**Hand-over note: visit to a builder of dairy packing lines**

The customer sells complete palletizing cells to dairies, where crates are still stacked by hand. They want one robot to build into all their cells: a floor-standing six-axis palletizing arm with its floor plate and crate gripper. They expect to take 1,500 a year.

**Work**
- Payload is 165 kg at the tool flange, gripper included.
- One lift is a row of three crates, about 1 m long, 200 mm wide, up to 330 mm high and 70 kg. Crates may be wet. Rows must end up touching.
- It must set rows on a pallet 150 mm high out to 2.4 m from the robot's axis, and on a layer 1.5 m up out to 1.7 m.
- Pallets stand all round it, so there may be no dead sector.
- It must turn about its base at 100°/s or more. Repeatability is ±0.5 mm.
- It runs three shifts in a packing hall with splashes.

**Fitting in**
- What stands on the floor must fit a 1.3 m square. The whole may weigh 2,000 kg.
- It is moved by crane, or by a truck with forks of 150 by 60 mm.
- The tool flange is ISO 9409-1-125-6-M10, as they will fit other tools later.
- Their cabinet holds the servo amplifiers, 480 V three-phase. Its cables end in heavy-duty hoods, sizes 24B and 16B to EN 175301-801. Air is 6 bar through a 10 mm hose.

**When things go wrong**
- If power or air fails, neither arm nor crates may drop.
- The robot must still know its position after a shutdown, and after its own service.
- If one of the three large axes runs away at full speed, it must be stopped mechanically, and the cell must run again within a shift, at little cost. ISO 10218-1 applies.

This is a middle-priced product. Price is compared, but a stopped line costs the dairy more. Processes and suppliers are open.

**Design reasoning**

**What a row of crates asks of the arm**

The load is 165 kg, or 1,620 N. With the gripper hanging plumb, the wrist centre is 860 mm above the crates' underside. The 1.5 m layer, with 50 mm to open the gripper above it, puts the wrist centre 2,410 mm up.

I take 312 mm from the turning axis to the shoulder, a link arm of 1,075 mm and a forearm of 1,280 mm set 225 mm above the elbow axis. The link arm leans 76° forward. Reach is then 312 + 1,075 sin 76° + 1,300 = 2,655 mm. The high layer at 1.7 m asks for 2,202 mm from the shoulder, and the stretched arm gives 2,375.

**The shoulder cannot carry this alone**

At full reach the load hangs 2.34 m from the shoulder and gives 3,800 N m. With budgets of 150, 160, 40 and 60 kg for link arm, elbow, forearm and wrist, the links add about 4,400. The total is 8,200 N m, and a 395 mm reducer with a 30 N m motor is rated at 5,400.

A drive over half as large again would do it, but it would hold that torque all day. A gas spring is compact but loses force as it leaks. I choose three nested steel springs in a drum behind the shoulder, 97 N/mm together, pulling on a 230 mm crank. At full lean they are drawn 207 mm beyond a 7 kN preload: 27 kN at a 229 mm lever, or 6,200 N m. The drive keeps about 2,000 there. Its worst pose is a lean of about 30° with the forearm stretched out level: 5,700 N m less 1,600 from the springs, or about 4,100.

**Where the other motors sit**

The elbow's motor and reducer could stand at the shoulder and work through a parallel rod. That takes about 85 kg off the elbow, or 870 N m off the shoulder, which the springs already carry. The rod would add joints beside the drum and keep the elbow's travel under 180°. I put the motor on the elbow, which then travels 226°. Load, wrist and forearm ask about 3,100 N m there, against 5,000 rated.

Three 12 kg motors at the wrist would add 455 N m at the elbow. Behind the forearm they sit close to the elbow axis and drive three concentric shafts. Each gear pair has 94 teeth of module 2, so all three motors stand 94 mm off the shaft line, with 3 mm between neighbours. The price is a wrist full of gears: mitre pairs, spur trains and two more reducers. The controller must correct the coupling between the wrist axes.

**Six drives**

| Axis | Ratio | Rated / peak, N m | Speed |
|---|---|---|---|
| A1 base | 182 | 3,900 / 9,800 | 110°/s |
| A2 shoulder | 204 | 5,400 / 13,500 | 110°/s |
| A3 elbow | 193 | 5,000 / 12,500 | 110°/s |
| A4 roll | 127 | 1,100 / 2,700 | 150°/s |
| A5 tilt | 134 | 1,000 / 2,500 | 150°/s |
| A6 tool | 91 | 500 / 1,250 | 220°/s |

One arc minute at full reach is 0.77 mm, so I buy cycloidal reducers. Their main bearings also carry the links. A1 turns at 18.3 rpm, which is 3,330 rpm at a motor good for 4,000. Load and arm have about 2,140 kg m² about A1, so its peak torque reaches full speed in roughly half a second.

**Castings, and threads in aluminium**

Base, turret, link arm and drum are sand-cast ductile iron. Welded boxes would need jigs and stress relief for each piece, while 1,500 a year pays for patterns. Hollow sections keep them light: the link arm's middle, 207 by 236 mm with walls of about 12, sees some 30 MPa when the shoulder's peak torque and the springs' 6,200 N m add up.

Elbow, forearm, wrist housing and tilt body are A356, because their mass hangs far out. Die casting fails on the forearm: its 204 mm room lies behind a rear wall open only 62 mm, and no steel core draws out of that. Its neck, 136 mm across with an 11 mm wall, sees about 45 MPa at A3's peak.

The aluminium castings are aged to T6 before machining, since the screws load the threads close to yield. Controlled tightening is a must. Bare, the tightest joint would be A5's output: six M12 on a 120 mm circle. At 140 N m each would give 58 kN, or 49.6 at the low end of the scatter. The bare joint would grip 6 × 49.6 × 0.15 × 0.060 = 2,680 N m against a peak of 2,500. At the high end, 67.1 kN, the 30 mm of thread would be just short of yielding at 67.5. And 7% over a torque that reverses is too little for a joint that carries the load, so a diamond-coated friction shim, 0.1 mm thick, lies in it. A4's output has one too: bare, its nine M10 at 82 N m would give 34.9 kN each at the low end, and 9 × 34.9 × 0.15 × 0.0625 = 2,940 N m is only 9% over its peak.

With the shims I count on a friction of 0.3, to be tested on the cast faces. The M12 are then set to 110 N m and the M10 to 65, which give 39.0 and 27.7 kN at the low end. A5's output grips 6 × 39.0 × 0.3 × 0.060 = 4,210 N m, and A4's 9 × 27.7 × 0.3 × 0.0625 = 4,670 against 2,700. A5's threads see 52.7 kN at most. A shim is renewed whenever its joint is opened. That leaves A5's case as the tightest joint. Its ten M8 at 38 N m give 20.2 kN each at the low end, and 10 × 20.2 × 0.15 × 0.0965 = 2,920 N m is 17% over the peak, so its grip is to be tested.

**Stops that give way**

A fixed block on the base would cost a dead sector: two buffers of 52 mm and a 45 mm pin at 316 mm radius take 27°. So the pin under the turret pushes a swinging pawl, which meets its buffer just beyond ±180°.

Each buffer sits on a mild steel sleeve. The plain one, 40 by 33 mm, has 401 mm² and yields near 94 kN. The shoulder's peak torque and the 4,100 N m of weight it holds at worst give 73 kN at its 240 mm lever, so the drive cannot crush it. A runaway can, and the sleeve is then replaced. I estimate 4.4 kJ for a plain sleeve and 5.5 kJ for the 41 mm one used on A1 and at the rear of A2. Both are still to be tested. At 110°/s load and arm carry 3.94 kJ about A1, and a drive that pushes on at its peak adds 1.64 while the sleeve folds. That is 5.58 kJ before the rotor is counted, so this sleeve falls short.

**Holding a row and setting it down**

Clamping alone trusts friction on wet crates. A fork alone cannot set a row on a layer. I use both: two jaws shut from 230 to 180 mm, and eight tines swing under the row. The row's weight puts about 130 N m on the fork, and its cylinder gives 295. The fork opens above the layer, and the rubber pads lower the row. Two cylinders press with 1,260 N, so 70 kg needs a friction of 0.27.

The fixed jaw is a 12 mm blade that goes down beside the last row. Blade and pad take 14 mm, so the row lands about 16 mm from the last, and the blade then pushes it home, which costs a little time each lift.

**Cables and air through a full turn**

The harness rises through the hollow A1 reducer in a pipe with a 100 mm acetal liner. It is free over 430 mm, so half a turn twists it by 419° a metre. That calls for loose fine-stranded cores and thin pairs. The thickest pair bears 427°, only 2% more, so a thinner one is to be worked out and its life over three shifts tested. The air hose lies beside it and turns in a rotary union. From the shoulder the harness runs up the link arm and loops round the elbow. The tool hose passes over a mast on the forearm to a rotary feed-through at the flange.

Four cells on the base's connector panel keep the encoders' counts, and a small board bridges a change of cells.

**Assembly and service**

Base, A1 reducer and turret come first, then A2, link arm, balancer and elbow. The wrist is built and shimmed on the bench. Its two inner shafts plug into the elbow's gears by splines, so it comes off at one flange. Each gear room has its own grease inlet and outlet. The harness, clamped to its panel, goes in late, then the gripper and the tool hose.

**Check against the brief**

- Payload 165 kg: met at the shoulder and elbow, which hold at most about 4,100 and 3,100 N m against 5,400 and 5,000 rated. Links 12% heavier, as the mass estimate suggests, make that 4,400 and 3,200. The tilt drive holds 1,620 N up to 617 mm from its axis, and a plumb gripper keeps the load nearly beneath it. The gripper is estimated at 85 kg, which leaves 80 for crates. To be weighed.
- Crates: met for size. A 200 mm row lies well between the jaws' 180 and 230, the pads are 1,100 long, and there is room for 370 of height. The tines reach only 18 mm past the row's middle, so the jaws must stay shut on it. Grip on wet crates, and rows left touching, are to be tested.
- Reach: met, 2,655 mm low down against 2,400, and 1.7 m at the high layer, which takes 2,202 of the arm's 2,375.
- No dead sector: met, ±180°.
- Base speed: met, 110°/s. Rated torque holds without end only up to 40% of top speed, so three-shift duty is to be tested.
- Repeatability ±0.5 mm: to be tested.
- Floor space: met, 1,136 mm over the fork pockets and 1,013 front to rear without the hoods, of 1,300.
- Mass: the budget is 1,470 kg. A detailed estimate is about 1,650, which is 12% over budget but inside 2,000. To be weighed.
- Lifting: met for the truck, with pockets 176 by 76 mm inside. By crane, to be tested. With eye bolts in the base, the left slings would have to pass round the link arm, where they can slip and tip the robot. Spread clear of it, they would lean outward from points below the centre of gravity, and it could still tip. So the base takes no eye bolts, and the crane lifts it by two bars through the fork pockets, on plumb slings 2.5 m long from a spreader frame for 2,000 kg. The bars are of steel, 60 mm round and 1,100 long, and pinned so that neither they nor the slings can slide. If one sling takes half of 2,000 kg, 100 mm outside its pocket, the bar sees 980 N m, or 46 MPa. Bars and frame are tackle and stay with the crane. The rear pockets cover the rear anchors and must come off to reach them.
- Flange, inlets, 480 V and air: met, with six M10 on a 125 mm circle, housings 24B and 16B, 480 V motors and a union for 10 mm hose.
- Power or air failure: missed for a torn hose. If only the supply fails, spring-applied brakes, valves that stay put and a non-return valve hold arm and row, which is to be tested. A torn hose behind that valve would still drop the row, so each jaw and fork cylinder needs a pilot-operated non-return valve at its closing port. It must have a hand release, since the terminal's exhaust valve cannot empty a cylinder behind it. The choice of valve, its pilot line and the way of the hoses round it are to be worked out.
- Position kept: to be tested. The board should bridge 14 minutes with fresh cells, and 5 after spent ones. Unplugging an encoder loses its count; the axis is then zeroed with a gauge, whose pins have seats in both links.
- Runaway and ISO 10218-1: missed for the cost of a blow, and on A1 for its energy. Larger sleeves are to be worked out, with the same sum for A2 and A3. The rest is to be tested and assessed. The stops' lugs may yield at their roots, so they must be inspected after a blow. A bent lug costs a whole casting, so the roots must be thickened to stay elastic while a sleeve folds; the size is to be worked out, and it adds mass.
- Splashes: gaskets, O-rings and lip seals close the gear rooms. A bare encoder cap would let water in under its skirt and past its screws. So each sits on a 0.5 mm rubber gasket on the step inside its skirt, with the cap's screws through it, so that their holes are sealed too. To be tested.
- Price: not costed. The straight-toothed mitre gears are simple to cut but will be heard.

The model below still lacks four changes, the valves at the gripper's cylinders, the thicker roots of the lugs, the larger sleeves and the thinner pair, and I will not release it until all are in.

design.py (build123d, millimetres) builds the pieces and their assembly, and ends with product, the parts list, where each made piece names the folder of its shop programs. Its other words: bodies: what moves as one, the first standing still; joins: how the copies of a body hold; joints: a tree, each at 0 in the pose drawn; stops: copies that meet at the end of a range; loops: pins that close a linkage; couples: gears, screws, belts and cables; followers: pushed along until they touch; springs: their two ends; order: each copy with the way it comes from, and how far; show: about six seconds of the product at work; stands: false if it is held, hung or bolted down; mounted: what a wall, door or bench holds; pushed: stays until it is moved on; yearly: how many are made in a year; spec: the ratings, loads, sizes and flows of such a product; drives: what moves each axis; tools: tool points with their payload; harnesses: wires and cables with their ends, holds and runs, cut to length. Part 1 of 6:

FILE: design.py
"""Six-axis palletizing robot, 165 kg payload, with floor plate and case gripper."""

import math
from functools import cache
from typing import NamedTuple

from build123d import *


# ---------------------------------------------------------------- places and features

UP = (Align.CENTER, Align.CENTER, Align.MIN)
DOWN = (Align.CENTER, Align.CENTER, Align.MAX)
FLIP = Rot(180, 0, 0)
WAYS = {"+X": (1, 0, 0), "-X": (-1, 0, 0), "+Y": (0, 1, 0), "-Y": (0, -1, 0), "+Z": (0, 0, 1), "-Z": (0, 0, -1)}
PITCH = {3: 0.5, 4: 0.7, 5: 0.8, 6: 1, 8: 1.25, 10: 1.5, 12: 1.75, 16: 2, 20: 2.5}  # ISO 261 coarse
CLEAR = {3: 3.4, 4: 4.5, 5: 5.5, 6: 6.6, 8: 9, 10: 11, 12: 13.5, 16: 17.5, 20: 22}  # ISO 273 medium
HEAD = {3: 5.5, 4: 7, 5: 8.5, 6: 10, 8: 13, 10: 16, 12: 18, 16: 24, 20: 30}  # ISO 4762
SOCKET = {3: 2.5, 4: 3, 5: 4, 6: 5, 8: 6, 10: 8, 12: 10, 16: 14, 20: 17}
STOCK = 4  # on cast faces that are machined
DRAFT = 1.5
REAM_STOCK, REAM_SHORT = 0.25, 0.5  # on the diameter; a reamer stops so far before the drill's cone
LEAD_IN = 1  # chamfer at the mouth of a seat
EDGE = 0.5  # chamfer on turned edges and round plates
TOP_FACE, BOTH_FACES = ("+Z",), ("+Z", "-Z")


def sin(degrees):
    return math.sin(math.radians(degrees))


def cos(degrees):
    return math.cos(math.radians(degrees))


def polar(radius, degrees):
    return radius * cos(degrees), radius * sin(degrees)


def facing(way, x=0, y=0, z=0):
    """A place whose z axis points that way."""
    return Plane((x, y, z), (0, 1, 0) if "X" in way else (1, 0, 0), WAYS[way]).location


def lift(place, height):
    return place * Pos(0, 0, height)


def circle(place, pcd, count, start=0, skip=()):
    return [place * Pos(*polar(pcd / 2, start + 360 * k / count)) for k in range(count) if k not in skip]


def grid(place, xs, ys):
    return [place * Pos(x, y) for x in xs for y in ys]


def both(size):
    return -size, size


class Cut(NamedTuple):
    """A machined feature. Each place lies at its mouth, with z pointing out of the metal."""

    name: str
    kind: str  # bore, seat, pad, keyway, drill, sink, ream or tap
    places: list
    d: float
    depth: float
    core: float = 0  # the diameter that is open before the cut, or the corner radius of a pad
    length: float = 0  # of a pad or keyway, along x
    blind: bool = False  # the drill leaves its point in the metal
    edge: float = 0  # chamfer round a mouth that stays open to the hand


def faced(name, place, d, core=0, stock=STOCK + 2):
    return Cut(name, "bore", [lift(place, stock)], d, stock, core)


def pad(name, place, length, width, stock=STOCK + 2):
    return Cut(name, "pad", [lift(place, stock)], width, stock, 16, length)


class Bolts(NamedTuple):
    """Socket cap screws of class 12.9, set with locking compound. Each seat lies under a head; the thread begins at the depth of the grip.

    Where thread or head bears on an A356 casting they are tightened crosswise to the torque that is named at the joint,
    or else only to 4 N m (M5), 8 (M6), 24 (M8), 45 (M10), 75 (M12) and 250 (M16)
    """

    size: int
    length: int
    grip: float
    seats: list

    def at(self, *places):
        return self._replace(seats=[place * seat for place in places for seat in self.seats])

    def turned_round(self):
        return self._replace(seats=[lift(seat, -self.grip) * FLIP for seat in self.seats])

    def clear(self, beyond=1):
        return Cut(f"holes for M{self.size}", "drill", self.seats, CLEAR[self.size], self.grip + beyond)

    def sunk(self, depth):
        return Cut(f"counterbores for M{self.size}", "sink", [lift(seat, depth) for seat in self.seats], HEAD[self.size] + (1 if self.size == 16 else 2), depth)

    def tapped(self, depth=0):
        return Cut(f"threads M{self.size}", "tap", [lift(seat, -self.grip) for seat in self.seats], self.size, depth or math.ceil(self.length - self.grip + 1.5 * PITCH[self.size]))


class Dowel(NamedTuple):
    """Hardened pins across a joint. Each place lies in the joint's face; the pin is tight in the piece under it and slides into the one over it."""

    d: int
    length: int
    places: list
    diamond: bool = False  # beside a pilot or a round pin it only clocks the joint: its free half is relieved along x, the line between the two

    @property
    def name(self):
        return f"{'Diamond pin' if self.diamond else 'Dowel'} {self.d}x{self.length}"

    def at(self, *frames):
        return self._replace(places=[frame * place for frame in frames for place in self.places])

    def tight(self):
        return Cut("dowel seats", "ream", self.places, self.d - PIN_FIT, self.length / 2)

    def sliding(self):
        return Cut("dowel seats", "ream", [place * FLIP for place in self.places], self.d + PIN_FIT, self.length / 2 + 1)


def zero_marks(*places):
    """At the zero of an axis, the two pins of its mastering gauge enter the links on both sides"""
    return Cut("mastering seats", "ream", [lift(place, 1) for place in places], 6, 8)


class Turned(NamedTuple):
    """A turned piece: its outside and its bore as (radius, z), both with z rising."""

    outer: list
    inner: list


def stepped(start, outside, inside=()):
    """A turned piece from steps (diameter, z at which the step ends), with all outer corners chamfered."""

    def side(steps, out):
        points, z = [], start
        for k, (d, end) in enumerate(steps):
            before, after = (min(EDGE, out * (d - steps[j][0]) / 2) if 0 <= j < len(steps) else EDGE for j in (k - 1, k + 1))
            points += [(d / 2 - out * before, z), (d / 2, z + before)] if before > 0 else [(d / 2, z)]
            points += [(d / 2, end - after), (d / 2 - out * after, end)] if after > 0 else [(d / 2, end)]
            z = end
        return list(dict.fromkeys(points))

    return Turned(side(outside, 1), side(inside, -1))


class Gear(NamedTuple):
    module: float
    teeth: int
    start: float  # z of the teeth
    end: float

    @property
    def radius(self):
        return self.module * self.teeth / 2

    @property
    def tip(self):
        return self.module * (self.teeth + 2)


def in_mesh(place, gear, mate_place, mate, mitre=False):
    """The gear's place, turned about its axis until its teeth lie in the gaps of its mate."""

    def bearing(own, other):
        seen = (own.inverse() * lift(other, mate.radius * mitre)).position
        return math.degrees(math.atan2(seen.Y, seen.X))

    sense = 1 if mitre else round(Plane(place).z_dir.dot(Plane(mate_place).z_dir))
    return place * Rot(0, 0, bearing(place, mate_place) + (180 + sense * bearing(mate_place, place) * mate.teeth) % 360 / gear.teeth)


# ---------------------------------------------------------------- axes and pose

SHOULDER_OUT, SHOULDER_UP = 312, 670
ARM_LENGTH = 1075
FOREARM_OFFSET, FOREARM_LENGTH = 225, 1280
FLANGE_OUT = 215
LEAN, NOD = -4, -9  # link arm from upright, forearm from level
ELBOW_ANGLE, TILT_ANGLE = NOD + LEAN, -90 - NOD
A1_RANGE, A2_RANGE, A3_RANGE = (-180, 180), (-60, 76), (-72, 154)  # A3 against the link arm: 362 against the floor
A4_RANGE, A5_RANGE, A6_RANGE = (-360, 360), (-125, 125), (-360, 360)
PLATE_SIZE, PLATE_THICK, PLATE_EDGE = 990, 30, 1

FOOT = Pos(0, 0, PLATE_THICK)
SHOULDER = Pos(0, SHOULDER_OUT, SHOULDER_UP)
ARM = FOOT * SHOULDER * Rot(-LEAN, 0, 0)
ARM_HEAD = Pos(0, 0, ARM_LENGTH)
ELBOW = ARM * ARM_HEAD * Rot(ELBOW_ANGLE, 0, 0)
FOREARM_AXIS = Pos(0, 0, FOREARM_OFFSET)
FOREARM = ELBOW * FOREARM_AXIS
WRIST_CENTRE = Pos(0, FOREARM_LENGTH, 0)
WRIST = FOREARM * WRIST_CENTRE
TILT = WRIST * Rot(TILT_ANGLE, 0, 0)
TOOL = TILT * facing("-Y", y=FLANGE_OUT)

# ---------------------------------------------------------------- motors


class Stator(NamedTuple):
    """The wound stack of a motor"""

    d: int
    bore: float
    stack: int
    end_turns: int
    front: int  # from the flange's face to the stack

    def span(self, beyond=0):
        return -self.front - self.stack - beyond, beyond - self.front


class Motor(NamedTuple):
    """An AC servo. The flange's face lies on z = 0 and the shaft points along +z."""

    size: int
    flange: int
    length: int
    pilot: float
    pcd: int
    screw: int
    shaft: int
    shaft_length: int
    key: int
    end_screw: int
    cap: int
    socket: int
    stator: Stator
    cap_boss: int = 0  # how far the middle of the cap is raised

    @property
    def bolts(self):
        return Bolts(self.screw, 35 if self.screw > 8 else 30, self.flange, circle(facing("-Z", z=-self.flange), self.pcd, 4, 45))

    @property
    def cap_seat(self):
        return facing("-Z", z=-self.length)

    @property
    def cap_bolts(self):
        return Bolts(4, 10, CAP_WALL + GASKET_GAP, circle(Pos(0, 0, CAP_SKIRT + CAP_WALL + GASKET_GAP), self.size - 29, 4, 45))

    @property
    def sockets(self):
        """The mouths of the power socket and of the encoder socket."""
        return [facing("+Y", x, self.size / 2 + SOCKET_HEIGHT, 30 - self.length) for x in both(self.socket / 4 + 10.5)]

    @property
    def end_thread(self):
        return Cut("shaft end", "tap", [Pos(0, 0, self.shaft_length)], self.end_screw, 25)

    @property
    def ball_rows(self):
        return -15, 11 - self.length


# The short main motors have many poles and tooth coils. Their 30 N m ask a shear of 14 kPa of the air gap, which they bear without a fan
MAIN_STATOR, WRIST_STATOR = Stator(d=162, bore=124, stack=92, end_turns=6, front=30), Stator(d=112, bore=73, stack=92, end_turns=14, front=44)
MAIN_MOTOR = Motor(size=174, flange=18, length=195, pilot=114.3, pcd=200, screw=12, shaft=32, shaft_length=60, key=10, end_screw=10, cap=40, socket=40, stator=MAIN_STATOR, cap_boss=9)
WRIST_MOTOR = Motor(size=130, flange=16, length=220, pilot=110, pcd=145, screw=8, shaft=24, shaft_length=50, key=8, end_screw=8, cap=36, socket=26, stator=WRIST_STATOR)
AIR_GAP, COIL_GAP, ROTOR_RIM, ROTOR_WEB = 1, 2, 12, 16  # the main motors' rotors are hollow, for their inertia
MOTOR_SHOULDER, MOTOR_PILOT_HEIGHT, SOCKET_HEIGHT = 5, 4, 16
CAP_WALL, CAP_SKIRT = 3, 14
KEYWAY = {6: (3.5, 2.8), 8: (4, 3.3), 10: (5, 3.3)}  # DIN 6885: depth in the shaft and in the hub
KEY_HEIGHT = {6: 6, 8: 7, 10: 8}
END_WASHER = {8: (32, 3), 10: (42, 4)}  # diameter and thickness
CORD, GROOVE_WIDTH, GROOVE_DEPTH = 2, 2.65, 1.55  # O-rings are squeezed by 22%, or by 17 round a friction shim
BONDED_SEAL = {6: (11, 1), 20: (28, 1.5)}  # diameter and thickness, under the screws that shut grease outlets
SEAL_FIT, RIM_FIT, SEAL_CAP_WIDTH = 0.06, 0.3, 8  # lips as they sit; rubber-covered rims are oversize to DIN 3760


def cord_groove(bore, z):
    """Diameter, z and width of the groove for an O-ring that seals in this bore."""
    return bore - 2 * GROOVE_DEPTH, z, GROOVE_WIDTH


# ---------------------------------------------------------------- reducers


class Reducer(NamedTuple):
    """A two-stage cycloidal reducer. The case's mounting face lies on z = 0, the output face on z = out."""

    d: int
    flange: tuple
    pilot: int
    body: tuple
    carrier: int
    rear: int
    out: int
    bore: int
    sun: int
    crank_circle: int
    pcd: int
    spread: tuple  # the carrier's screws lie in three clusters between the cranks
    sealed: int = 0  # the diameter round which an O-ring lies in the output face; without one, a cap or plug shuts the bore

    def seats(self, z):
        return [Pos(*polar(self.pcd / 2, middle + off), z) for middle in (60, 180, 300) for off in self.spread]

    def through(self, size, length):
        return Bolts(size, length, self.out - self.rear, [seat * FLIP for seat in self.seats(self.rear)])

    def onto(self, size, length, grip):
        return Bolts(size, length, grip, self.seats(self.out + grip))

    @property
    def dowel(self):
        """It is pressed into the bare link, so that no press bears on the reducer."""
        return Dowel(*((10, 30) if self.d > 300 else (6, 16)), [Rot(0, 0, 120) * facing("-Z", self.pcd / 2, 0, self.out)], diamond=True)


A1_REDUCER = Reducer(570, (0, 40), 470, (-12, 100), 400, -12, 115, 150, 160, 290, 356, (-30, -10, 10, 30), 382)
A2_REDUCER = Reducer(395, (0, 18), 335, (-34, 64), 290, -34, 84, 50, 50, 176, 240, (-30, -10, 10, 30))
A3_REDUCER = Reducer(370, (0, 18), 310, (-56, 32), 270, -56, 56, 50, 50, 160, 205, (-30, -10, 10, 30))
A4_REDUCER = Reducer(232, (0, 38), 180, (-32, 40), 156, -32, 49, 72, 76, 116, 125, (-22, 0, 22), 140)
A5_REDUCER = Reducer(208, (-10, 0), 174, (-10, 50), 150, 5, 60, 30, 30, 90, 120, (-15, 15), 140)
A6_REDUCER = Reducer(176, (0, 30), 140, (-30, 36), 120, -16, 46, 38, 48, 84, 102, (-15, 15))
PLANET_WIDTH, PLANET_GAP = 10, 2

TABLE_Z = 245  # the turret's underside
CHEEK_X, ELBOW_X = -66, -200  # the faces that carry the A2 and A3 cases
FOREARM_END = 945
POCKET_FLOOR = 104  # from the wrist's axes to the faces that carry cartridges
NOSE = 150  # from the wrist centre to the A6 case
A1_SEAT = facing("-Z", z=TABLE_Z)
A2_SEAT = facing("-X", CHEEK_X)
A3_SEAT = facing("-X", ELBOW_X)
A4_SEAT = facing("+Y", y=FOREARM_END - FOREARM_LENGTH)
A5_SEAT = facing("+X", -POCKET_FLOOR)
A6_SEAT = facing("+Y", y=NOSE)
A1_CASE_BOLTS = Bolts(12, 35, 17, circle(facing("-Z", z=-17), 520, 24, 7.5, skip=(1, 5, 6, 17, 18)))
A2_CASE_BOLTS = Bolts(12, 40, 18, circle(Pos(0, 0, 18), 368, 20, 9))
A3_CASE_BOLTS = Bolts(12, 40, 18, circle(Pos(0, 0, 18), 343, 20, 9))  # tightened to 90 N m
A4_CASE_BOLTS = Bolts(10, 35, 20, circle(facing("-Z", z=-20), 208, 12, 15))
A5_CASE_PCD, A5_FLANGE = 193, -A5_REDUCER.flange[0]
A5_CASE_BOLTS = Bolts(8, 30, A5_FLANGE, circle(facing("-Z", z=-A5_FLANGE), A5_CASE_PCD, 12, 15, skip=(5, 6)))  # tightened to 38 N m
A5_CASE_DOWEL = A5_REDUCER.dowel._replace(places=[facing("-Z", -A5_CASE_PCD / 2)])  # under the idler, where no screw's head has room
A6_CASE_BOLTS = Bolts(8, 45, 30, circle(Pos(0, 0, 30), 160, 12, 15))
A1_CARRIER_BOLTS = A1_REDUCER.through(16, 160)
A2_CARRIER_BOLTS = A2_REDUCER.onto(16, 55, 30)
A3_CARRIER_BOLTS = A3_REDUCER.onto(16, 55, 30)
A4_CARRIER_BOLTS = A4_REDUCER.through(10, 110)  # tightened to 65 N m
A5_CARRIER_BOLTS = A5_REDUCER.through(12, 85)  # tightened to 110 N m
A6_CARRIER_BOLTS = A6_REDUCER.onto(10, 20, 8)
FRICTION_SHIM = (100, 140, 0.1)  # bore, outside and thickness: diamond-coated, between carrier and casting of A4 and A5, dry and inside the O-ring

# ---------------------------------------------------------------- gears and shafts

BACKLASH, PRESSURE_ANGLE = 0.04, 20  # off each gear; the flanks are honed after hardening
PRESS, PIN_FIT = 0.04, 0.02  # interference of the idler pins in their covers, and of dowels and cross pins
DIAMOND_LAND, DIAMOND_PLAY = 0.12, 0.04  # a land's width over the diameter, and how much the lands are undersize: the hole may lie 0.25 nearer or farther
BEARING_FIT, SEAT_FIT = 0.012, 0.02  # journals are k6; seats are so much tight, or so much wide where the outer ring slides
BEARINGS = {"6004": (20, 42, 12), "6205": (25, 52, 15), "6207": (35, 72, 17), "6906": (30, 47, 9), "6909": (45, 68, 12), "6911": (55, 80, 13), "6914": (70, 100, 16)}
SEATS = {size: d - SEAT_FIT for size, (_, d, _) in BEARINGS.items()}
SLIDING_SEATS = {size: d + SEAT_FIT for size, (_, d, _) in BEARINGS.items()}
CENTRE_GEAR, A1_PINION_TEETH = Gear(3, 106, -72, -47), Gear(3, 21, 61, 90)
A1_PINION = stepped(MOTOR_SHOULDER, [(52, A1_PINION_TEETH.start), (A1_PINION_TEETH.tip, A1_PINION_TEETH.end)], [(MAIN_MOTOR.shaft, A1_PINION_TEETH.end)])
DECK_Z = 380
A1_MOTOR = facing("-Z", *polar(CENTRE_GEAR.radius + A1_PINION_TEETH.radius, 23), DECK_Z)
A2_MOTOR = facing("-X", 60)
A3_MOTOR = facing("-X", -30) * Rot(0, 0, -90)
INPUT_BOLT = Bolts(10, 25, 12, [Pos(0, 0, MAIN_MOTOR.shaft_length + 12)])

# Elbow gearbox: z of gears and shafts is measured along the forearm from A3
GEARBOX_REAR, GEARBOX_WALL, GEARBOX_FRONT = 160, 185, 305
SHAFT_LINE = facing("+Y")
INPUT_TEETH = {4: Gear(2, 71, 247, 265), 5: Gear(2, 66, 223, 241), 6: Gear(2, 61, 200, 218)}  # stepped, so that each pinion passes the gears behind its own
STAGE_TEETH = 94
PINION_TEETH = {axis: Gear(2, STAGE_TEETH - gear.teeth, gear.start - 1 - GEARBOX_REAR, gear.end + 1 - GEARBOX_REAR) for axis, gear in INPUT_TEETH.items()}
PINIONS = {axis: stepped(MOTOR_SHOULDER, [(40, gear.start), (gear.tip, gear.end)], [(WRIST_MOTOR.shaft, gear.end)]) for axis, gear in PINION_TEETH.items()}
MOTOR_STEP = (INPUT_TEETH[4].radius + PINION_TEETH[4].radius) * cos(45)
WRIST_MOTORS = {axis: facing("+Y", x * MOTOR_STEP, GEARBOX_REAR, FOREARM_OFFSET + z * MOTOR_STEP) * Rot(0, 0, -90 * x) for axis, x, z in ((4, 1, -1), (5, 1, 1), (6, -1, 1))}


class Shaft(NamedTuple):
    """Shafting that is ground to k6."""

    d: int
    bore: int
    start: int
    end: int
    keys: tuple  # z of the middle of each key
    hub: float  # ground bore of its keyed gear, which is pressed on up to its stop

    @property
    def journal(self):
        return self.d + BEARING_FIT


# The A5 and A6 shafts come off with the wrist, whose bearings locate them. Their splines plug into gears that stay in the gearbox on bearings of their own
SHAFTS = {
    4: Shaft(55, 44, 262, 923, (279, 905), 54.97),
    5: Shaft(35, 25, 225, 1037, (1024,), 34.98),
    6: Shaft(20, 0, 192, 1146, (1122,), 19.99),
}
SHAFT_CHAMFER, END_FLOAT, SPLINE_CLEARANCE = 0.4, 2, 0.1
SPLINES = {5: Gear(1, 33, SHAFTS[5].start, 270), 6: Gear(1, 18, SHAFTS[6].start, 230)}  # involute, sliding fit
NECK_FORMS = {5: (7, 8), 6: (10, 2.5)}  # length of the floor, and radius of its corners
SPLINE_NECKS = {axis: (spline.tip - 4.7, spline.end, *NECK_FORMS[axis]) for axis, spline in SPLINES.items()}  # diameter and z of the floor: the hob runs out there
SHAFT_KEY, SIDE_KEY = (6, 18), (8, 18)  # width and length
INPUT_GEARS = {
    4: stepped(247, [(INPUT_TEETH[4].tip, 265), (75, 292), (66, 297)], [(SEATS["6909"], 259), (62, 260), (50, SHAFTS[4].start), (SHAFTS[4].hub, 297)]),
    5: stepped(223, [(INPUT_TEETH[5].tip, 241), (52, 247), (45 + BEARING_FIT, 259)], [(31, 255), (36, 259)]),
    6: stepped(188, [(30 + BEARING_FIT, 197), (35, 200), (INPUT_TEETH[6].tip, 218), (40, 221)], [(22, 195), (16, 218), (21, 221)]),
}
GEAR_BEARINGS = {5: INPUT_TEETH[4].start, 6: INPUT_GEARS[6].outer[0][1]}
# The A6 gear floats with its bearing. A wave spring behind that holds the shaft, by a circlip in the gear's hub, against its bearing in the wrist
WAVE_SPRING = (40, 46.5, 0.5, 3)  # bore, outside, thickness and waves
HUB_GROOVE = (23, SHAFTS[6].start - 1, 1.3)  # DIN 472, 22 x 1
RETAINER_BOLTS = Bolts(8, 16, END_WASHER[8][1], circle(facing("-Z", z=INPUT_GEARS[4].outer[-1][1] - END_WASHER[8][1]), 105, 3))  # their washers hold the A4 bearing in the forearm
PULLER_THREADS = {axis: Cut("puller threads", "tap", circle(facing("-Z", z=gear.start), 96, 2, 90), 8, gear.end - gear.start + 3) for axis, gear in INPUT_TEETH.items()}
SCREW_WAYS = Cut("ways for the retainer screws", "drill", [lift(seat, seat.position.Z - INPUT_TEETH[4].start) for seat in RETAINER_BOLTS.seats], 15, PULLER_THREADS[4].depth)

# Wrist: z of mitre gears, cartridges and side gears is measured from the mitre pair's apex
MITRE, MITRE_FACE, MITRE_BACKLASH = Gear(4, 15, 0, 36), 12, 0.06
MITRE_CONE = MITRE.radius / sin(45)
MITRE_SMALL = 1 - MITRE_FACE / MITRE_CONE
MITRE_TIP = (MITRE.radius + MITRE.module * cos(45), MITRE.radius - MITRE.module * sin(45))
MITRE_FRONT = MITRE_TIP[1] * MITRE_SMALL
MITRE_HEAD = [(MITRE_TIP[0] * MITRE_SMALL, MITRE_FRONT), MITRE_TIP, (MITRE_TIP[0], MITRE_TIP[1] + 1), (26, MITRE.end)]
A5_CROSS, A6_CROSS = -205, -190  # the cross shafts, behind the wrist centre
JOURNAL, NOSE_BEARING, SIDE_HUB, SIDE_END, SHAFT_END, NUT_THREAD = 25, 38, 112, 134, 142, 20
BEVEL_SHAFT = Turned([*MITRE_HEAD, (16, MITRE.end), *stepped(MITRE.end, [(32, NOSE_BEARING), (JOURNAL + BEARING_FIT, SIDE_END - 2), (NUT_THREAD, SHAFT_END)]).outer[2:]], [])
THREAD_RELIEF = (18.4, SIDE_END - 2, 2)  # diameter, z and width
A5_SOCKET = (38, 62)
A5_BEVEL = Turned([*MITRE_HEAD, (26, 60), (23, 60), (23, 62)], stepped(MITRE_FRONT, [], [(SHAFTS[5].bore, A5_SOCKET[0]), (SHAFTS[5].hub, A5_SOCKET[1])]).inner)
A6_BEVEL = Turned([*MITRE_HEAD, (18, MITRE.end), (18, 42), (15, 42), (15, 44)], stepped(MITRE_FRONT, [], [(SHAFTS[6].hub, 44)]).inner)
SIDE_KEY_Z = 122
SIDE_TEETH = Gear(2.5, 36, 118, SIDE_END)
SIDE_GEAR = stepped(SIDE_HUB, [(36, SIDE_TEETH.start), (SIDE_TEETH.tip, SIDE_END)], [(JOURNAL + SEAT_FIT, SIDE_END)])
IDLER_TEETH = {5: Gear(2.5, 46, 118, 135), 6: Gear(2.5, 40, 118, 135)}
IDLER_BEARING = 118
IDLERS = {axis: stepped(gear.start, [(gear.tip, gear.end)], [(SEATS["6205"], IDLER_BEARING + 15), (46, gear.end)]) for axis, gear in IDLER_TEETH.items()}
WRIST_SIDE, COVER_THICK = 144, 10
IDLER_SPIGOT = 20
IDLER_PIN = stepped(115, [(JOURNAL + BEARING_FIT, IDLER_BEARING + 15), (32, WRIST_SIDE), (IDLER_SPIGOT + PRESS, WRIST_SIDE + COVER_THICK - 0.5)])
CLIP_GROOVE = (23.9, IDLER_BEARING - 1.3, 1.3)  # DIN 471, 25 x 1.2
IDLER_BOLTS = Bolts(8, 16, 3.5, [Pos(0, 0, WRIST_SIDE + COVER_THICK + END_WASHER[8][1])])
SHIM_THICK, CARTRIDGE_D, CARTRIDGE_FLANGE = 0.5, 70, 96
CARTRIDGE = stepped(40, [(CARTRIDGE_D - 0.05, POCKET_FLOOR + SHIM_THICK), (CARTRIDGE_FLANGE, 111)], [(47, NOSE_BEARING + 15), (41, SIDE_HUB - 15), (47, 111)])
CARTRIDGE_BOLTS = Bolts(6, 16, 7, circle(Pos(0, 0, 111), 84, 4, 45))
CARTRIDGE_GROOVE = cord_groove(CARTRIDGE_D, 89)
# The nut, at 60 N m, clamps gear, cones and spacer into one stack; the spacer is picked by length for 300 N of preload
BEARING_SPACER = stepped(NOSE_BEARING + 15, [(31, SIDE_HUB - 15)], [(JOURNAL + 0.1, SIDE_HUB - 15)])
TAB_THICK, TAB_WIDTH = 1, 3.8  # tab washer MB4, DIN 5406
TAB_SLOT = Cut("slot for the tab washer", "keyway", [Plane((NUT_THREAD / 2, 0, SHAFT_END - 3), (0, 0, 1), (1, 0, 0)).location], 4, 2, length=13)
CARTRIDGE_SEATS = [facing("-X", y=A5_CROSS), facing("+X", y=A6_CROSS), facing("+X")]
IDLER_SEATS = {5: facing("-X", y=A5_CROSS / 2), 6: facing("+X", y=A6_CROSS / 2)}
SUPPORT_RING = (63, 80, 2)  # DIN 988: leads the thrust of the A5 mitre gear from its bearing into the A4 carrier

# Tool flange ISO 9409-1-125-6-M10, in the frame of the A6 reducer
TOOL_FACE, TOOL_D, TOOL_RECESS, TOOL_PCD = FLANGE_OUT - NOSE, 160, 80, 125
TOOL_FLANGE = stepped(A6_REDUCER.out - 3, [(TOOL_D, TOOL_FACE)], [(A6_REDUCER.carrier, A6_REDUCER.out), (40, TOOL_FACE - 8), (TOOL_RECESS, TOOL_FACE)])

# ---------------------------------------------------------------- clamps, stops and grease points

TRUNK_BORE, HOSE_BORE, CONDUIT_BORE, LEAD_BORE = 38, 32, 50, 22  # clamps for all wires, for those up the arm, for their conduit, and for those that stay on the turret and the tool's conduit
CLAMP_WALL, CLAMP_LENGTH = 10, 30
BRACKET_THICK, BRACKET_BEND = 5, 6


class Bracket(NamedTuple):
    """A sheet angle. Its foot lies on z = 0 and runs along y; the arm rises from the foot's far end."""

    width: int
    foot: int
    reach: int
    bolts: Bolts
    clamp_at: int = 0

    @property
    def clamp(self):
        return facing("-Y", 0, self.foot - BRACKET_THICK, self.clamp_at) * Rot(0, 0, 90)


def clamp_bolts(bore):
    return Bolts(6, 5 * math.ceil((bore + 2 * CLAMP_WALL + 7) / 5), bore + 2 * CLAMP_WALL, grid(Pos(0, 0, bore + 2 * CLAMP_WALL), [0], both(bore / 2 + 9)))


# The stops lie just beyond the controller's range. Each is a soft steel sleeve behind a buffer. It bears 105 kN, which is more than the drives' peak torque gives;
# a blow at speed folds it, at 185 kN at most, and it takes 4.4 kJ in 30 mm. It is then renewed
SLEEVE_D, SLEEVE_BORE, SLEEVE_LENGTH, SLEEVE_FLOOR, BUFFER_THICK = 40, 33, 48, 4, 4
HEAVY_SLEEVE_D = 41  # on A1, and on A2 at the rear, where the balancer leaves less way: 5.5 kJ, at 215 kN at most
CRUSH_SLEEVE, HEAVY_SLEEVE = (stepped(0, [(d, SLEEVE_LENGTH)]) for d in (SLEEVE_D, HEAVY_SLEEVE_D))
SLEEVE_BOLT, BUFFER_REACH = Bolts(10, 20, SLEEVE_FLOOR, [Pos(0, 0, SLEEVE_FLOOR)]), SLEEVE_LENGTH + BUFFER_THICK
STOP_SIZE, STOP_HEIGHT, BUFFER_UP = 70, 85, 60
STOP_BOLTS = Bolts(16, 100, 68, grid(Pos(0, 0, 68), both(19), both(19)))
STOP_DOWEL = Dowel(20, 60, [Pos()])  # takes the blow in shear
BUFFER_SEATS = [facing(way, x, 0, BUFFER_UP) for way, x in zip(("-X", "+X"), both(STOP_SIZE / 2))]
STOP_CUTS = [STOP_BOLTS.sunk(STOP_HEIGHT - STOP_BOLTS.grip), STOP_BOLTS.clear(), SLEEVE_BOLT.at(*BUFFER_SEATS).tapped(), STOP_DOWEL.sliding()]
A2_STOP_RADIUS, A3_STOP_RADIUS, A2_OVERRUN = 240, 236, 0.5
LUG_FACE, LUG_WIDTH, RAMP_WIDTH = STOP_SIZE / 2 + BUFFER_REACH, 80, 55
LUG_OUTLINE = [(15, 168), (LUG_FACE, 196, 26), (LUG_FACE, 268, 6), (LUG_FACE + 34, 268, 12), (LUG_FACE + 40, 110)]  # across and along the link arm at the end of its range
LUG_RAMP = [(LUG_FACE + 10, 140), (LUG_FACE + 10, 262), (LUG_FACE + 31, 262), (168, 190, 30), (168, 50)]
A2_LUGS = [Rot(-end - side * A2_OVERRUN, 0, 0) * facing("+X", CHEEK_X + 1) for end, side in zip(A2_RANGE, both(1))]
A3_STOPS = [  # each is turned square to the edge of the link arm that it meets
    Rot(angle - 90, 0, 0) * facing("-X", ELBOW_X, 0, A3_STOP_RADIUS) * Rot(0, 0, side * 55) * Pos(-side * 39, 0) for angle, side in zip((64.5, 33.5), both(1))
]

# A1 turns a whole turn, so its stop swings: the pin under the turret pushes a pawl on the base aside until it meets a buffer.
# The sleeve is spent when the pawl has swung 42 degrees, and the pin would pass its tip at 47
PAWL_SEAT, PAWL_THICK, PAWL_HALF, PAWL_LENGTH, PAWL_SWING, PAWL_LEVER = Pos(0, -436, 199), 40, 20, 146, 22, 88
STOP_PIN, PAWL_PIN, STOP_PIN_FIT = (45, 100), (35, 80), 0.06  # diameter and length, of shafting that is ground to h6
PIN_PROUD = PAWL_THICK + 0.5
DOG_SEAT = facing("-Z", 0, 316, TABLE_Z)
PAWL_SIDE = [(32, -32, 31), (32, 14, 20), (PAWL_HALF, 30, 6), (PAWL_HALF, PAWL_LENGTH, 3)]
PAWL_OUTLINE = PAWL_SIDE + [(-x, *rest) for x, *rest in PAWL_SIDE[::-1]]
PAWL_BORE = Cut("pivot bore", "seat", [Pos(0, 0, PAWL_THICK)], PAWL_PIN[0] + 0.3, PAWL_THICK)
PAWL_BUFFERS = [PAWL_SEAT * Rot(0, 0, -side * PAWL_SWING) * facing(way, side * (PAWL_HALF + BUFFER_REACH), PAWL_LEVER, PAWL_THICK / 2) for way, side in zip(("+X", "-X"), both(1))]


def pawl_lug(side, behind):
    """The place so far behind the face of a lug on the base."""
    return PAWL_SEAT * Rot(0, 0, -side * PAWL_SWING) * Pos(side * (PAWL_HALF + BUFFER_REACH + behind), PAWL_LEVER)


def pin_bolt(pin):
    return Bolts(10, 20, END_WASHER[10][1], [Pos(0, 0, pin[1] + END_WASHER[10][1])])


def stop_pin_cuts(place, face, pin):
    return [faced("stop pin face", place, face, 0, STOCK), Cut("stop pin seat", "seat", [place], pin[0] - STOP_PIN_FIT, pin[1] - PIN_PROUD)]


# A2 and A3 take their grease through a plug in the output face, reached through the link arm's hubs; it leaves on the motor's side
GREASE_PLUG = stepped(-10, [(A2_REDUCER.bore + 0.06, 0)])
PLUG_THREAD = Cut("nipple thread", "tap", [Pos()], 6, 12)


def grease_cuts(places, wall=45):
    """Spot faces and threads for a grease nipple and for the screw that shuts the outlet"""
    return [Cut("grease spot faces", "sink", [lift(place, 12) for place in places], 22, 12), Cut("grease ways", "drill", places, 5, wall), Cut("grease threads", "tap", places, 6, 11)]


# ---------------------------------------------------------------- base

BASE_SIZE, BASE_FOOT, BASE_TOP = 610, 32, 198
SHELF_Z, SHELF_TOP = 100, 142
SHELF_BOSS = [(0, 20), (24, 20), (20, 52, 6), (0, 52)]  # keeps the hole of each A1 carrier screw blind
A1_OUTLET, A1_SUMP = facing("+X", 291, 0, 114), Pos(71, 0, TABLE_Z - A1_REDUCER.out)  # spent grease leaves from under the reducer
OUTLET_SCREW = Bolts(20, 30, BONDED_SEAL[20][1], [lift(A1_OUTLET, BONDED_SEAL[20][1])])
BASE_WALL = [(0, -STOCK), (298, -STOCK), (290, BASE_TOP, 5), (270, BASE_TOP, 5), (267, SHELF_TOP, 8), (194, SHELF_TOP), (192, 134), (0, 134)]
BASE_ROOM = [(0, -44), (271, -44), (272, -STOCK), (268, 116, 10), (232, 116, 10), (215, SHELF_Z, 20), (55, SHELF_Z, 6), (52, 170), (0, 170)]
# The connector box has a floor and a sill, and the harness leaves it through grommets. Its thick sides carry the stop's lugs and the rear fork pockets
BOX_HALF, BOX_REAR, BOX_FRONT, BOX_TOP, BOX_FLOOR, BOX_SILL = 165, -470, -296, 190, 12, 22
BOX_ROOM = [(-145, -530, 12), (145, -530, 12), (145, -400, 60), (112, BOX_FRONT, 12), (-112, BOX_FRONT, 12), (-145, -400, 60)]
BOX_CEILING, BOX_SIDE, BOX_MIDDLE = 166, 200, -374
GROMMETS = {"Trunk grommet": (facing("-Y", 13, BOX_FRONT, 60), 68, 38), "Hose grommet": (facing("-Y", 75, BOX_FRONT, 80), 16, 10.5)}  # place, hole and bore
BASE_FRONT = 302
BASE_BOLTS = Bolts(20, 55, 30, grid(Pos(0, 0, 30), both(265), both(185)) + grid(Pos(0, 0, 30), both(185), both(265)))
BASE_DOWELS = [Dowel(12, 40, [Pos(x, 0)], diamond=x > 0) for x in both(286)]
ANCHORS = grid(Pos(0, 0, PLATE_THICK), both(425), (-425, 115, 425))
SIDE_STOP_HOLES = grid(Pos(0, 0, PLATE_THICK), [-347], (0, 60))
PIPE_D, PIPE_TOP = 120, 348
CABLE_PIPE = stepped(SHELF_Z, [(PIPE_D + 0.09, TABLE_Z - A1_REDUCER.out), (132, 138), (PIPE_D, PIPE_TOP)], [(110, PIPE_TOP)])
PIPE_GROOVE = cord_groove(PIPE_D, 120)
PIPE_LINER = Turned(  # the cables glide on it; both mouths are flared, and its head is the cone that leads the turret's seal onto the pipe
    [(54.5, SHELF_Z - 4), (55.04, SHELF_Z - 2), (55.04, PIPE_TOP), (PIPE_D / 2 - EDGE, PIPE_TOP), (57, PIPE_TOP + 8)],
    [(53.5, SHELF_Z - 4), (51.5, SHELF_Z - 1), (50, SHELF_Z + 4), (50, PIPE_TOP - 2), (51, PIPE_TOP + 3), (53, PIPE_TOP + 6.5), (55.5, PIPE_TOP + 8)],
)
POCKET_SIZE, POCKET_WALL, POCKET_CORNER, POCKET_LENGTH, POCKET_AT = (200, 100), 12, 24, 120, (468, 331, 120)
BEAM_THICK, BEAM_HEIGHT, BEAM_HALF = 25, 80, POCKET_AT[0] - POCKET_SIZE[0] / 2
BEAM_SEAT = facing("+Y", 0, BASE_FRONT, POCKET_AT[2])
BEAM_BOLTS = Bolts(16, 45, BEAM_THICK, grid(Pos(0, 0, BEAM_THICK), both(90), both(20)))
# A second pair of pockets on stubs puts the centre of gravity between two pockets on each fork, or on each of the crane's two bars
STUB_SEATS = [facing(way, x, BOX_MIDDLE, POCKET_AT[2]) for way, x in zip(("-X", "+X"), both(BOX_SIDE))]
STUB_BOLTS = Bolts(16, 45, BEAM_THICK, grid(Pos(0, 0, BEAM_THICK), both(40), [0]))

# Connector panel with what it carries
PANEL_SEAT, PANEL_SIZE, PANEL_THICK = facing("-Y", 0, BOX_REAR, 96), (322, 184), 5
PANEL_FACE = Pos(0, 0, PANEL_THICK)
PANEL_GASKET, PANEL_GAP, PANEL_WINDOW = 2, 1.6, (286, 146)  # thickness free and squeezed, and its opening
PANEL_BOLTS = Bolts(6, 16, PANEL_THICK + PANEL_GAP, grid(PANEL_FACE, both(152), (-76, 0, 76)) + grid(PANEL_FACE, both(51), both(83)))
AIR_INLET, AIR_HOLE = PANEL_FACE * Pos(75, -4), 20


class Inlet(NamedTuple):
    """The bulkhead housing of a heavy-duty connector, EN 175301-801."""

    place: Location
    span: int  # between its screws, which lie 32 apart across it
    window: int  # length of the cut-out, which is 35 wide
    contacts: tuple

    @property
    def bolts(self):
        return Bolts(4, 10, 5, grid(Pos(0, 0, 5), both(self.span / 2), both(16)))


INLETS = {"Power inlet": Inlet(PANEL_FACE * Pos(-75, -46), 130, 108, (12, 3)), "Signal inlet": Inlet(PANEL_FACE * Pos(89, -46), 103, 82, (10, 4))}  # sizes 24B and 16B
BATTERY_SEAT, BATTERY_SIZE = PANEL_FACE * Pos(-55, 38), (144, 72, 40)
CELL = (34.2, 61.5)  # IEC R20
BATTERY_BOLTS = Bolts(4, 10, 5, grid(Pos(0, 0, 5), both(78), [0]))
BOARD_SIZE, BOARD_THICK, STANDOFF = (60, 44), 1.6, 10
BOARD_SEAT = Pos(85, 40, -STANDOFF) * FLIP
BOARD_HOLES = grid(Pos(), both(25), both(17))
BOARD_BOLTS, BOARD_HOLE = Bolts(3, 6, BOARD_THICK, [lift(place, BOARD_THICK) for place in BOARD_HOLES]), 3.2
BATTERY_LEADS = BATTERY_SEAT * Pos(45, 0)
GROMMET_HOLE, GROMMET_LIP = 12, 2
PANEL_EARTH, TRUNK_EARTH, BASE_EARTH = facing("-Z", -120, -6), facing("-Z", 20, 5), facing("-Y", -80, BOX_FRONT + 2, 135)
PANEL_EARTH_BOLT, BASE_EARTH_BOLT = Bolts(5, 6, 1, [lift(PANEL_EARTH, 1), lift(TRUNK_EARTH, 1)]), Bolts(5, 8, 1, [lift(BASE_EARTH, 1)])  # each clamps a ring terminal to bare metal
TRUNK_SEAT = facing("-Z", 13, -24)  # the harness is clamped to the panel, and goes in and out with it
TRUNK_BRACKET = Bracket(74, 46, 168, Bolts(6, 10, BRACKET_THICK, grid(Pos(0, 12, BRACKET_THICK), both(20), [0])), 154)
PANEL_CUTS = [
    PANEL_BOLTS.clear(),
    Cut("air union", "drill", [AIR_INLET], AIR_HOLE + 0.4, PANEL_THICK),
    Cut("battery leads", "drill", [BATTERY_LEADS], GROMMET_HOLE, PANEL_THICK),
    *[inlet.bolts.at(inlet.place).tapped() for inlet in INLETS.values()],
    TRUNK_BRACKET.bolts.at(TRUNK_SEAT).tapped(),
    BATTERY_BOLTS.at(BATTERY_SEAT).tapped(),
    Cut("standoff threads", "tap", [lift(BOARD_SEAT * place, -STANDOFF) for place in BOARD_HOLES], 3, PANEL_THICK + 2),
    PANEL_EARTH_BOLT.tapped(),
]
FLOOR_PLATE_CUTS = [
    BASE_BOLTS.at(FOOT).tapped(PLATE_THICK + 5),
    *[dowel.at(FOOT).tight() for dowel in BASE_DOWELS],
    Cut("anchor holes", "drill", ANCHORS, 24, PLATE_THICK, edge=PLATE_EDGE),
    Cut("side stop threads", "tap", SIDE_STOP_HOLES, 20, PLATE_THICK + 5),
]

BASE_CUTS = [
    pad("underside", facing("-Z", y=-85) * Rot(0, 0, 90), 800, 630, STOCK),
    Cut("drain", "pad", [facing("-Z", y=BASE_SIZE / 2 - 17)], 80, 8, 7, 30),  # what comes down the pipe runs out here
    *stop_pin_cuts(PAWL_SEAT, 72, PAWL_PIN),
    Cut("lug faces", "pad", [lift(pawl_lug(side, -17), PAWL_THICK + 5) for side in both(1)], 130, PAWL_THICK + 6, 16, 34),
    Cut("A1 carrier seat", "seat", [Pos(0, 0, SHELF_TOP)], A1_REDUCER.carrier, SHELF_TOP - TABLE_Z + A1_REDUCER.out, 104),
    Cut("pipe seat", "seat", [Pos(0, 0, TABLE_Z - A1_REDUCER.out)], PIPE_D, 31, 104),
    Cut("bolt spot faces", "sink", [lift(seat, 3) for seat in BASE_BOLTS.seats], 36, 3),
    pad("panel face", lift(PANEL_SEAT, -PANEL_GAP), 356, 200, 8),
    *[pad("fork stub face", place, 190, BEAM_HEIGHT + 20, 8) for place in STUB_SEATS],
    Cut("earth seat", "sink", [lift(BASE_EARTH, 5)], 25, 5),
    pad("fork beam face", BEAM_SEAT, 260, BEAM_HEIGHT + 50, 9),
    BASE_BOLTS.clear(),
    A1_CARRIER_BOLTS.at(A1_SEAT).tapped(),
    PANEL_BOLTS.at(PANEL_SEAT).tapped(),
    BEAM_BOLTS.at(BEAM_SEAT).tapped(),
    STUB_BOLTS.at(*STUB_SEATS).tapped(),
    SLEEVE_BOLT.at(*PAWL_BUFFERS).tapped(),
    *[Cut("grommet hole", "drill", [place], hole, 44) for place, hole, _ in GROMMETS.values()],
    Cut("grease outlet seat", "sink", [lift(A1_OUTLET, 5)], 36, 5),
    Cut("grease way", "drill", [A1_OUTLET], 17.5, A1_OUTLET.position.X - A1_SUMP.position.X + 1, blind=True),
    Cut("grease sump", "drill", [A1_SUMP], 8, 14),
    OUTLET_SCREW.tapped(),
    *[dowel.sliding() for dowel in BASE_DOWELS],
    A1_REDUCER.dowel.at(A1_SEAT).tight(),
    zero_marks(facing("+X", 291, 0, 175)),
    BASE_EARTH_BOLT.tapped(),
]

# ---------------------------------------------------------------- balancer: z runs along the rod from the trunnions

DRUM_X, TRUNNION_Y, TRUNNION_Z, CRANK = -172, -345, 690, 230
TRUNNION = (FOOT * Pos(DRUM_X, TRUNNION_Y, TRUNNION_Z)).position
ROD_PIN = (ARM * Pos(DRUM_X, -CRANK, 0)).position
DRUM = Plane(TRUNNION, (1, 0, 0), ROD_PIN - TRUNNION).location
ROD = lift(DRUM, (ROD_PIN - TRUNNION).length)
DRUM_RADIUS, DRUM_WALL, DRUM_REAR, DRUM_FRONT, DRUM_MOUTH, DRUM_BOSS = 145, 11, -252, 325, 234, 160
PIN_D, BUSH_D, BUSH_WIDTH, BUSH_FIT = 40, 44, 20, 0.08  # wrapped composite bushes ISO 3547; pressed in, they close to their nominal bore
PIN_PLAY, CHROME = 0.04, 0.02  # pins and rod are f7, the rod over its chrome
ROD_D, ROD_LENGTH, EYE_NECK, EYE_D, EYE_WIDTH = 40, 545, 75, 80, 40
ROD_GROUND = ROD_D - PIN_PLAY - 2 * CHROME
COVER_SPIGOT = DRUM_FRONT - 6
DRUM_FLANGE = (280, 55)  # the square flange at the front: where it starts, and its corner radius
# The guide tube reaches in among the springs, so that the rod runs in two bushes 230 apart, behind a wiper.
# It slides into the cover, which so leaves its bore as it is, and lies there between its collar and a circlip
GUIDE_D, GUIDE_REAR, GUIDE_FRONT, WIPER = 60, 70, 348, (ROD_D, 50, 7)
GUIDE_BUSHES = (GUIDE_REAR, GUIDE_FRONT - WIPER[2] - EYE_WIDTH)
GUIDE_GROOVE = (57, GUIDE_FRONT - 7, 2.15)  # DIN 471, 60 x 2
DRUM_CAP = Turned([(44, -14), (45.045, -12), (45.045, 0), (76, 0), (75, 15), (73.5, 18), (70, 20)], [])
DRUM_CAP_SEAT = facing("-Z", z=DRUM_REAR)
ROD_END = -EYE_NECK - ROD_LENGTH
SPRING_SEAT = ROD_END - 10
SPRING_STEP = 8  # plate and cover have a spigot for each spring
SPRING_FITTED = round(COVER_SPIGOT - SPRING_SEAT - (ROD_PIN - TRUNNION).length, 2)
SPRING_FREE = 592
# Diameter, wire, active coils and height of its seat at each end. Together 97 N/mm: 7 kN upright, 27 kN and 6,200 N m at full lean
SPRINGS = {"outer": (228, 24, 8, 0), "middle": (174, 19, 11, SPRING_STEP), "inner": (130, 14, 14, 2 * SPRING_STEP)}
SPIGOTS = [(d - 2 * wire - 1, step) for d, wire, _, step in SPRINGS.values()]
COVER_REAR = COVER_SPIGOT - 3 * SPRING_STEP
SPRING_PLATE = stepped(-20, [(230, 0), *[(d, step + SPRING_STEP) for d, step in SPIGOTS]], [(34, -12), (CLEAR[20], 10), (ROD_D + 0.1, 3 * SPRING_STEP)])
DRUM_COVER = stepped(COVER_REAR, [*[(d, COVER_SPIGOT - step) for d, step in SPIGOTS[::-1]], (DRUM_MOUTH - 0.15, DRUM_FRONT), (276, GUIDE_FRONT)], [(GUIDE_D, GUIDE_FRONT)])
GUIDE_TUBE = stepped(
    GUIDE_REAR,
    [(54, COVER_REAR - 10), (68, COVER_REAR), (GUIDE_D - 0.03, GUIDE_FRONT)],
    [(BUSH_D, GUIDE_REAR + EYE_WIDTH), (42, GUIDE_BUSHES[1]), (BUSH_D, GUIDE_FRONT - WIPER[2]), (WIPER[1], GUIDE_FRONT)],
)
DRUM_COVER_BOLTS = Bolts(10, 25, 12, circle(Pos(0, 0, DRUM_FRONT + 12), 254, 12, 15))
DRUM_VENTS = Cut("breather holes", "drill", circle(lift(DRUM_CAP_SEAT, 6), 190, 2, 90), 6, 25)
PLATE_BOLT = Bolts(20, 50, 22, [facing("-Z", z=ROD_END - 22)])
DRUM_BOSSES = [facing("-X", -DRUM_BOSS), facing("+X", DRUM_BOSS)]
SUPPORT_OUT = 218  # from the drum's axis to the outer faces of its supports
PIN_SEATS = [facing(way, DRUM_X + x, TRUNNION_Y, TRUNNION_Z) for way, x in zip(("-X", "+X"), both(SUPPORT_OUT))]
TRUNNION_PIN = stepped(DRUM_BOSS - BUSH_WIDTH - SUPPORT_OUT + 1, [(PIN_D - PIN_PLAY, DRUM_BOSS - SUPPORT_OUT + 0.3), (54.9, 0), (110, 10)])
PIN_BOLTS = Bolts(8, 20, 10, circle(Pos(0, 0, 10), 86, 4, 45))
EYE_PIN = stepped(0, [(PIN_D - PIN_PLAY, 168)])
EYE_OUTLINE = [(-22, -EYE_NECK), (22, -EYE_NECK), (22, -52, 24), (EYE_D / 2, -18, 38), (EYE_D / 2, EYE_D / 2, 39), (-EYE_D / 2, EYE_D / 2, 39), (-EYE_D / 2, -18, 38), (-22, -52, 24)]
EYE_CUTS = [Cut("bush seat", "seat", [Pos(0, 0, EYE_WIDTH / 2)], BUSH_D, EYE_WIDTH), Cut("stud thread", "tap", [facing("-Y", y=-EYE_NECK)], 20, 30)]
ROD_CUTS = [PLATE_BOLT.tapped(), Cut("stud thread", "tap", [Pos(0, 0, -EYE_NECK)], 20, 40)]
DRUM_COVER_CUTS = [Cut("circlip recess", "bore", [Pos(0, 0, GUIDE_FRONT)], 82, GUIDE_FRONT - GUIDE_GROOVE[1], GUIDE_D - 4), DRUM_COVER_BOLTS.sunk(11), DRUM_COVER_BOLTS.clear()]
DRUM_CUTS = [
    faced("front face", Pos(0, 0, DRUM_FRONT), 372, 220),
    Cut("cover seat", "seat", [Pos(0, 0, DRUM_FRONT)], DRUM_MOUTH, 50, 222),
    faced("cap face", DRUM_CAP_SEAT, 156, 76),
    Cut("cap seat", "seat", [DRUM_CAP_SEAT], 90, 24, 76),
    *[faced("trunnion boss", place, 100) for place in DRUM_BOSSES],
    *[Cut("bush seat", "seat", [place], BUSH_D, BUSH_WIDTH) for place in DRUM_BOSSES],
    DRUM_COVER_BOLTS.tapped(),
    DRUM_VENTS,
]

# ---------------------------------------------------------------- turret

TABLE_RADIUS, TABLE_TOP, DOME_TOP, CHAMBER_TOP = 292, 275, 341, 325
TABLE = [(0, TABLE_Z - STOCK), (TABLE_RADIUS + 1, TABLE_Z - STOCK), (TABLE_RADIUS, TABLE_TOP, 5), (247, TABLE_TOP, 3), (241, DOME_TOP, 25), (0, DOME_TOP)]
CHAMBER = [(0, TABLE_Z - 40), (228, TABLE_Z - 40), (230, TABLE_Z - STOCK), (226, CHAMBER_TOP, 12), (69, CHAMBER_TOP, 3), (68, DOME_TOP + 12), (0, DOME_TOP + 12)]
DECK = [(35, -165), (275, -165, 12), (275, 178, 20), (35, 178)]
DECK_THICK = 22
RIGHT_WALL = [(-215, 255, 12), (235, 255, 12), (270, 400, 150), (420, 590, 40), (312, 800, 40), (100, 752, 200), (-150, 752, 300), (-415, 765, 68), (-415, 640, 60), (-215, 420, 120)]  # y, z
LEFT_WALL = [(-165, 246, 12), (110, 246, 12), (110, 535, 40), (-320, 770, 70), (-415, 745, 55), (-415, 640, 60), (-165, 400, 60)]
RIGHT_WALL_X, LEFT_WALL_X = (23, 56, 33), (-366, 52, 30)  # middle, thickness below and thickness at the top
WALL_HEIGHT, WALL_BEVEL = 560, 5
RIBS_Y, RIB_THICK, RIB_TOP = (-129, 66), 30, 385  # the ribs stand between the counterbores of the A1 case screws
ARCH = [(85, 250), (85, 430, 50), (45, 480, 30), (45, 575, 44)]  # y, z: half the cable way through the right wall, in which the harness rises along A1
CHEEK = [(0, CHEEK_X - STOCK - 4), (200, CHEEK_X - STOCK + 1, 3), (200, -29, 8), (178, -12, 10), (176, 38, 14), (132, 44, 10), (124, 63, 3), (0, 66)]  # radius, x
CHEEK_ROOM = [(0, -130), (160, -126), (161, -33), (153, -30), (150, 16, 14), (112, 22), (52, 24, 6), (51, 110), (0, 112)]
TURRET_CLAMP = Pos(-180, 72, 380) * Rot(0, 0, 138)
DECK_CLAMP = Pos(140, -115, DECK_Z) * Rot(0, 0, -20)
A1_GREASE = [Pos(*polar(170, angle), DOME_TOP - 1) for angle in (215, 250)]
A2_OUTLET = SHOULDER * facing("+X", 41, 0, 142)
A2_ZERO = Rot(-144, 0, 0)
SLING_BOSS = Pos(RIGHT_WALL_X[0], -135, 764)
DOG_BOSS = [(-78, -96), (78, -96), (36, 48, 34), (-36, 48, 34)]  # round the A1 stop pin
GUARD_SEAT = facing("+X", -389, 45, 460) * Rot(0, 0, -90)  # keeps the shoulder's cable loop off the left wall's edge
CABLE_GUARD = Bracket(170, 130, 66, Bolts(8, 20, BRACKET_THICK, grid(facing("-Z", y=28), both(55), [0])))
HANGER_SEAT = facing("-X", 46, 14, 625)  # its arm reaches through the cable way, and holds the harness up over A1
CABLE_HANGER = Bracket(24, 68, 110, Bolts(6, 16, BRACKET_THICK, [facing("-Z", y=y) for y in (10, 32)]))
TURRET_CUTS = [
    faced("A1 face", A1_SEAT, 2 * TABLE_RADIUS + 8, 450, STOCK),
    Cut("A1 case seat", "seat", [A1_SEAT], A1_REDUCER.pilot, 14, 450),
    Cut("pipe seal seat", "seat", [facing("-Z", z=CHAMBER_TOP)], 150, 12, 130),
    pad("deck", Pos(170, 6, DECK_Z), 220, 356, STOCK),
    Cut("A1 motor seat", "seat", [A1_MOTOR * FLIP], MAIN_MOTOR.pilot, 6, 80),
    faced("clamp seat", TURRET_CLAMP, 110),
    faced("A2 face", SHOULDER * A2_SEAT, 406, 316),
    Cut("A2 case seat", "seat", [SHOULDER * A2_SEAT], A2_REDUCER.pilot, 36, 300),
    Cut("A2 planet room", "bore", [lift(SHOULDER * A2_SEAT, -36)], 320, 16, 296),
    faced("A2 motor face", SHOULDER * A2_MOTOR * FLIP, 256, 98),
    Cut("A2 motor seat", "seat", [SHOULDER * A2_MOTOR * FLIP], MAIN_MOTOR.pilot, 6, 98),
    *[faced("trunnion face", place, 130) for place in PIN_SEATS],
    *[Cut("trunnion seat", "seat", [place], 55, 54) for place in PIN_SEATS],
    *stop_pin_cuts(DOG_SEAT, 136, STOP_PIN),
    pad("guard pad", GUARD_SEAT * facing("-Z", 0, 38, BRACKET_THICK), CABLE_GUARD.width + 16, 96),
    pad("hanger pad", HANGER_SEAT * facing("-Z", 0, 28, BRACKET_THICK), CABLE_HANGER.width + 20, 76),
    A1_CASE_BOLTS.at(A1_SEAT).sunk(130),
    A1_CASE_BOLTS.at(A1_SEAT).clear(),
    A2_CASE_BOLTS.at(SHOULDER * A2_SEAT).tapped(),
    MAIN_MOTOR.bolts.at(A1_MOTOR, SHOULDER * A2_MOTOR).tapped(DECK_THICK + 5),
    PIN_BOLTS.at(*PIN_SEATS).tapped(),
    CABLE_GUARD.bolts.at(GUARD_SEAT).tapped(),
    CABLE_HANGER.bolts.at(HANGER_SEAT).tapped(),
    clamp_bolts(HOSE_BORE).at(TURRET_CLAMP).tapped(),
    clamp_bolts(LEAD_BORE).at(DECK_CLAMP).tapped(),
    *grease_cuts([*A1_GREASE, A2_OUTLET]),
    Cut("eye bolt thread", "tap", [SLING_BOSS], 16, 28),
    zero_marks(facing("+X", TABLE_RADIUS, 0, 258), SHOULDER * A2_ZERO * Pos(-50, 0, 200)),
]

# ---------------------------------------------------------------- link arm

ARM_PARTING, ARM_CORNER = -260, 18
ARM_ROWS = [  # z, left, right, half depth
    (0, -270, -112, 188), (120, -276, -112, 163), (240, -304, -112, 135), (360, -347, -114, 124), (480, -380, -130, 121),
    (600, -392, -158, 120), (720, -393, -186, 118), (840, -393, -214, 120), (960, -378, -241, 138), (1080, -316, -243, 160),
]
# y of the sections that give way to the balancer: the arm still clears the drum when a blow at speed has folded its rear stop
ARM_SWAY = {120: 16, 240: 44, 360: 42, 480: 34, 600: 30, 720: 25, 840: 15, 960: -2}
ARM_ROOM_ROWS = [
    (120, -262, -124, 151), (240, -292, -124, 123), (360, -335, -126, 113), (480, -368, -142, 110),
    (600, -380, -170, 109), (720, -381, -199, 107), (840, -381, -238, 109), (960, -364, -262, 126),
]
HUB_X, HUB_RADIUS, HEAD_X, HEAD_RADIUS = -104, 200, -236, 170
ARM_HUB = [(0, -272), (HUB_RADIUS - 0.4, -272, 8), (HUB_RADIUS, ARM_PARTING), (HUB_RADIUS - 4, HUB_X + STOCK), (0, HUB_X + STOCK)]  # radius, x
ARM_TOP = [(0, -321), (HEAD_RADIUS - 1.5, -321, 8), (HEAD_RADIUS, ARM_PARTING), (HEAD_RADIUS - 1, HEAD_X + STOCK), (0, HEAD_X + STOCK)]
HUB_RECESSES = [[(0, -330), (172, -330), (162, -182, 14), (0, -182)], [(0, -152), (82, -152), (85, -146), (139, -146), (141, -135), (171, -135, 3), (173, -90), (0, -90)]]
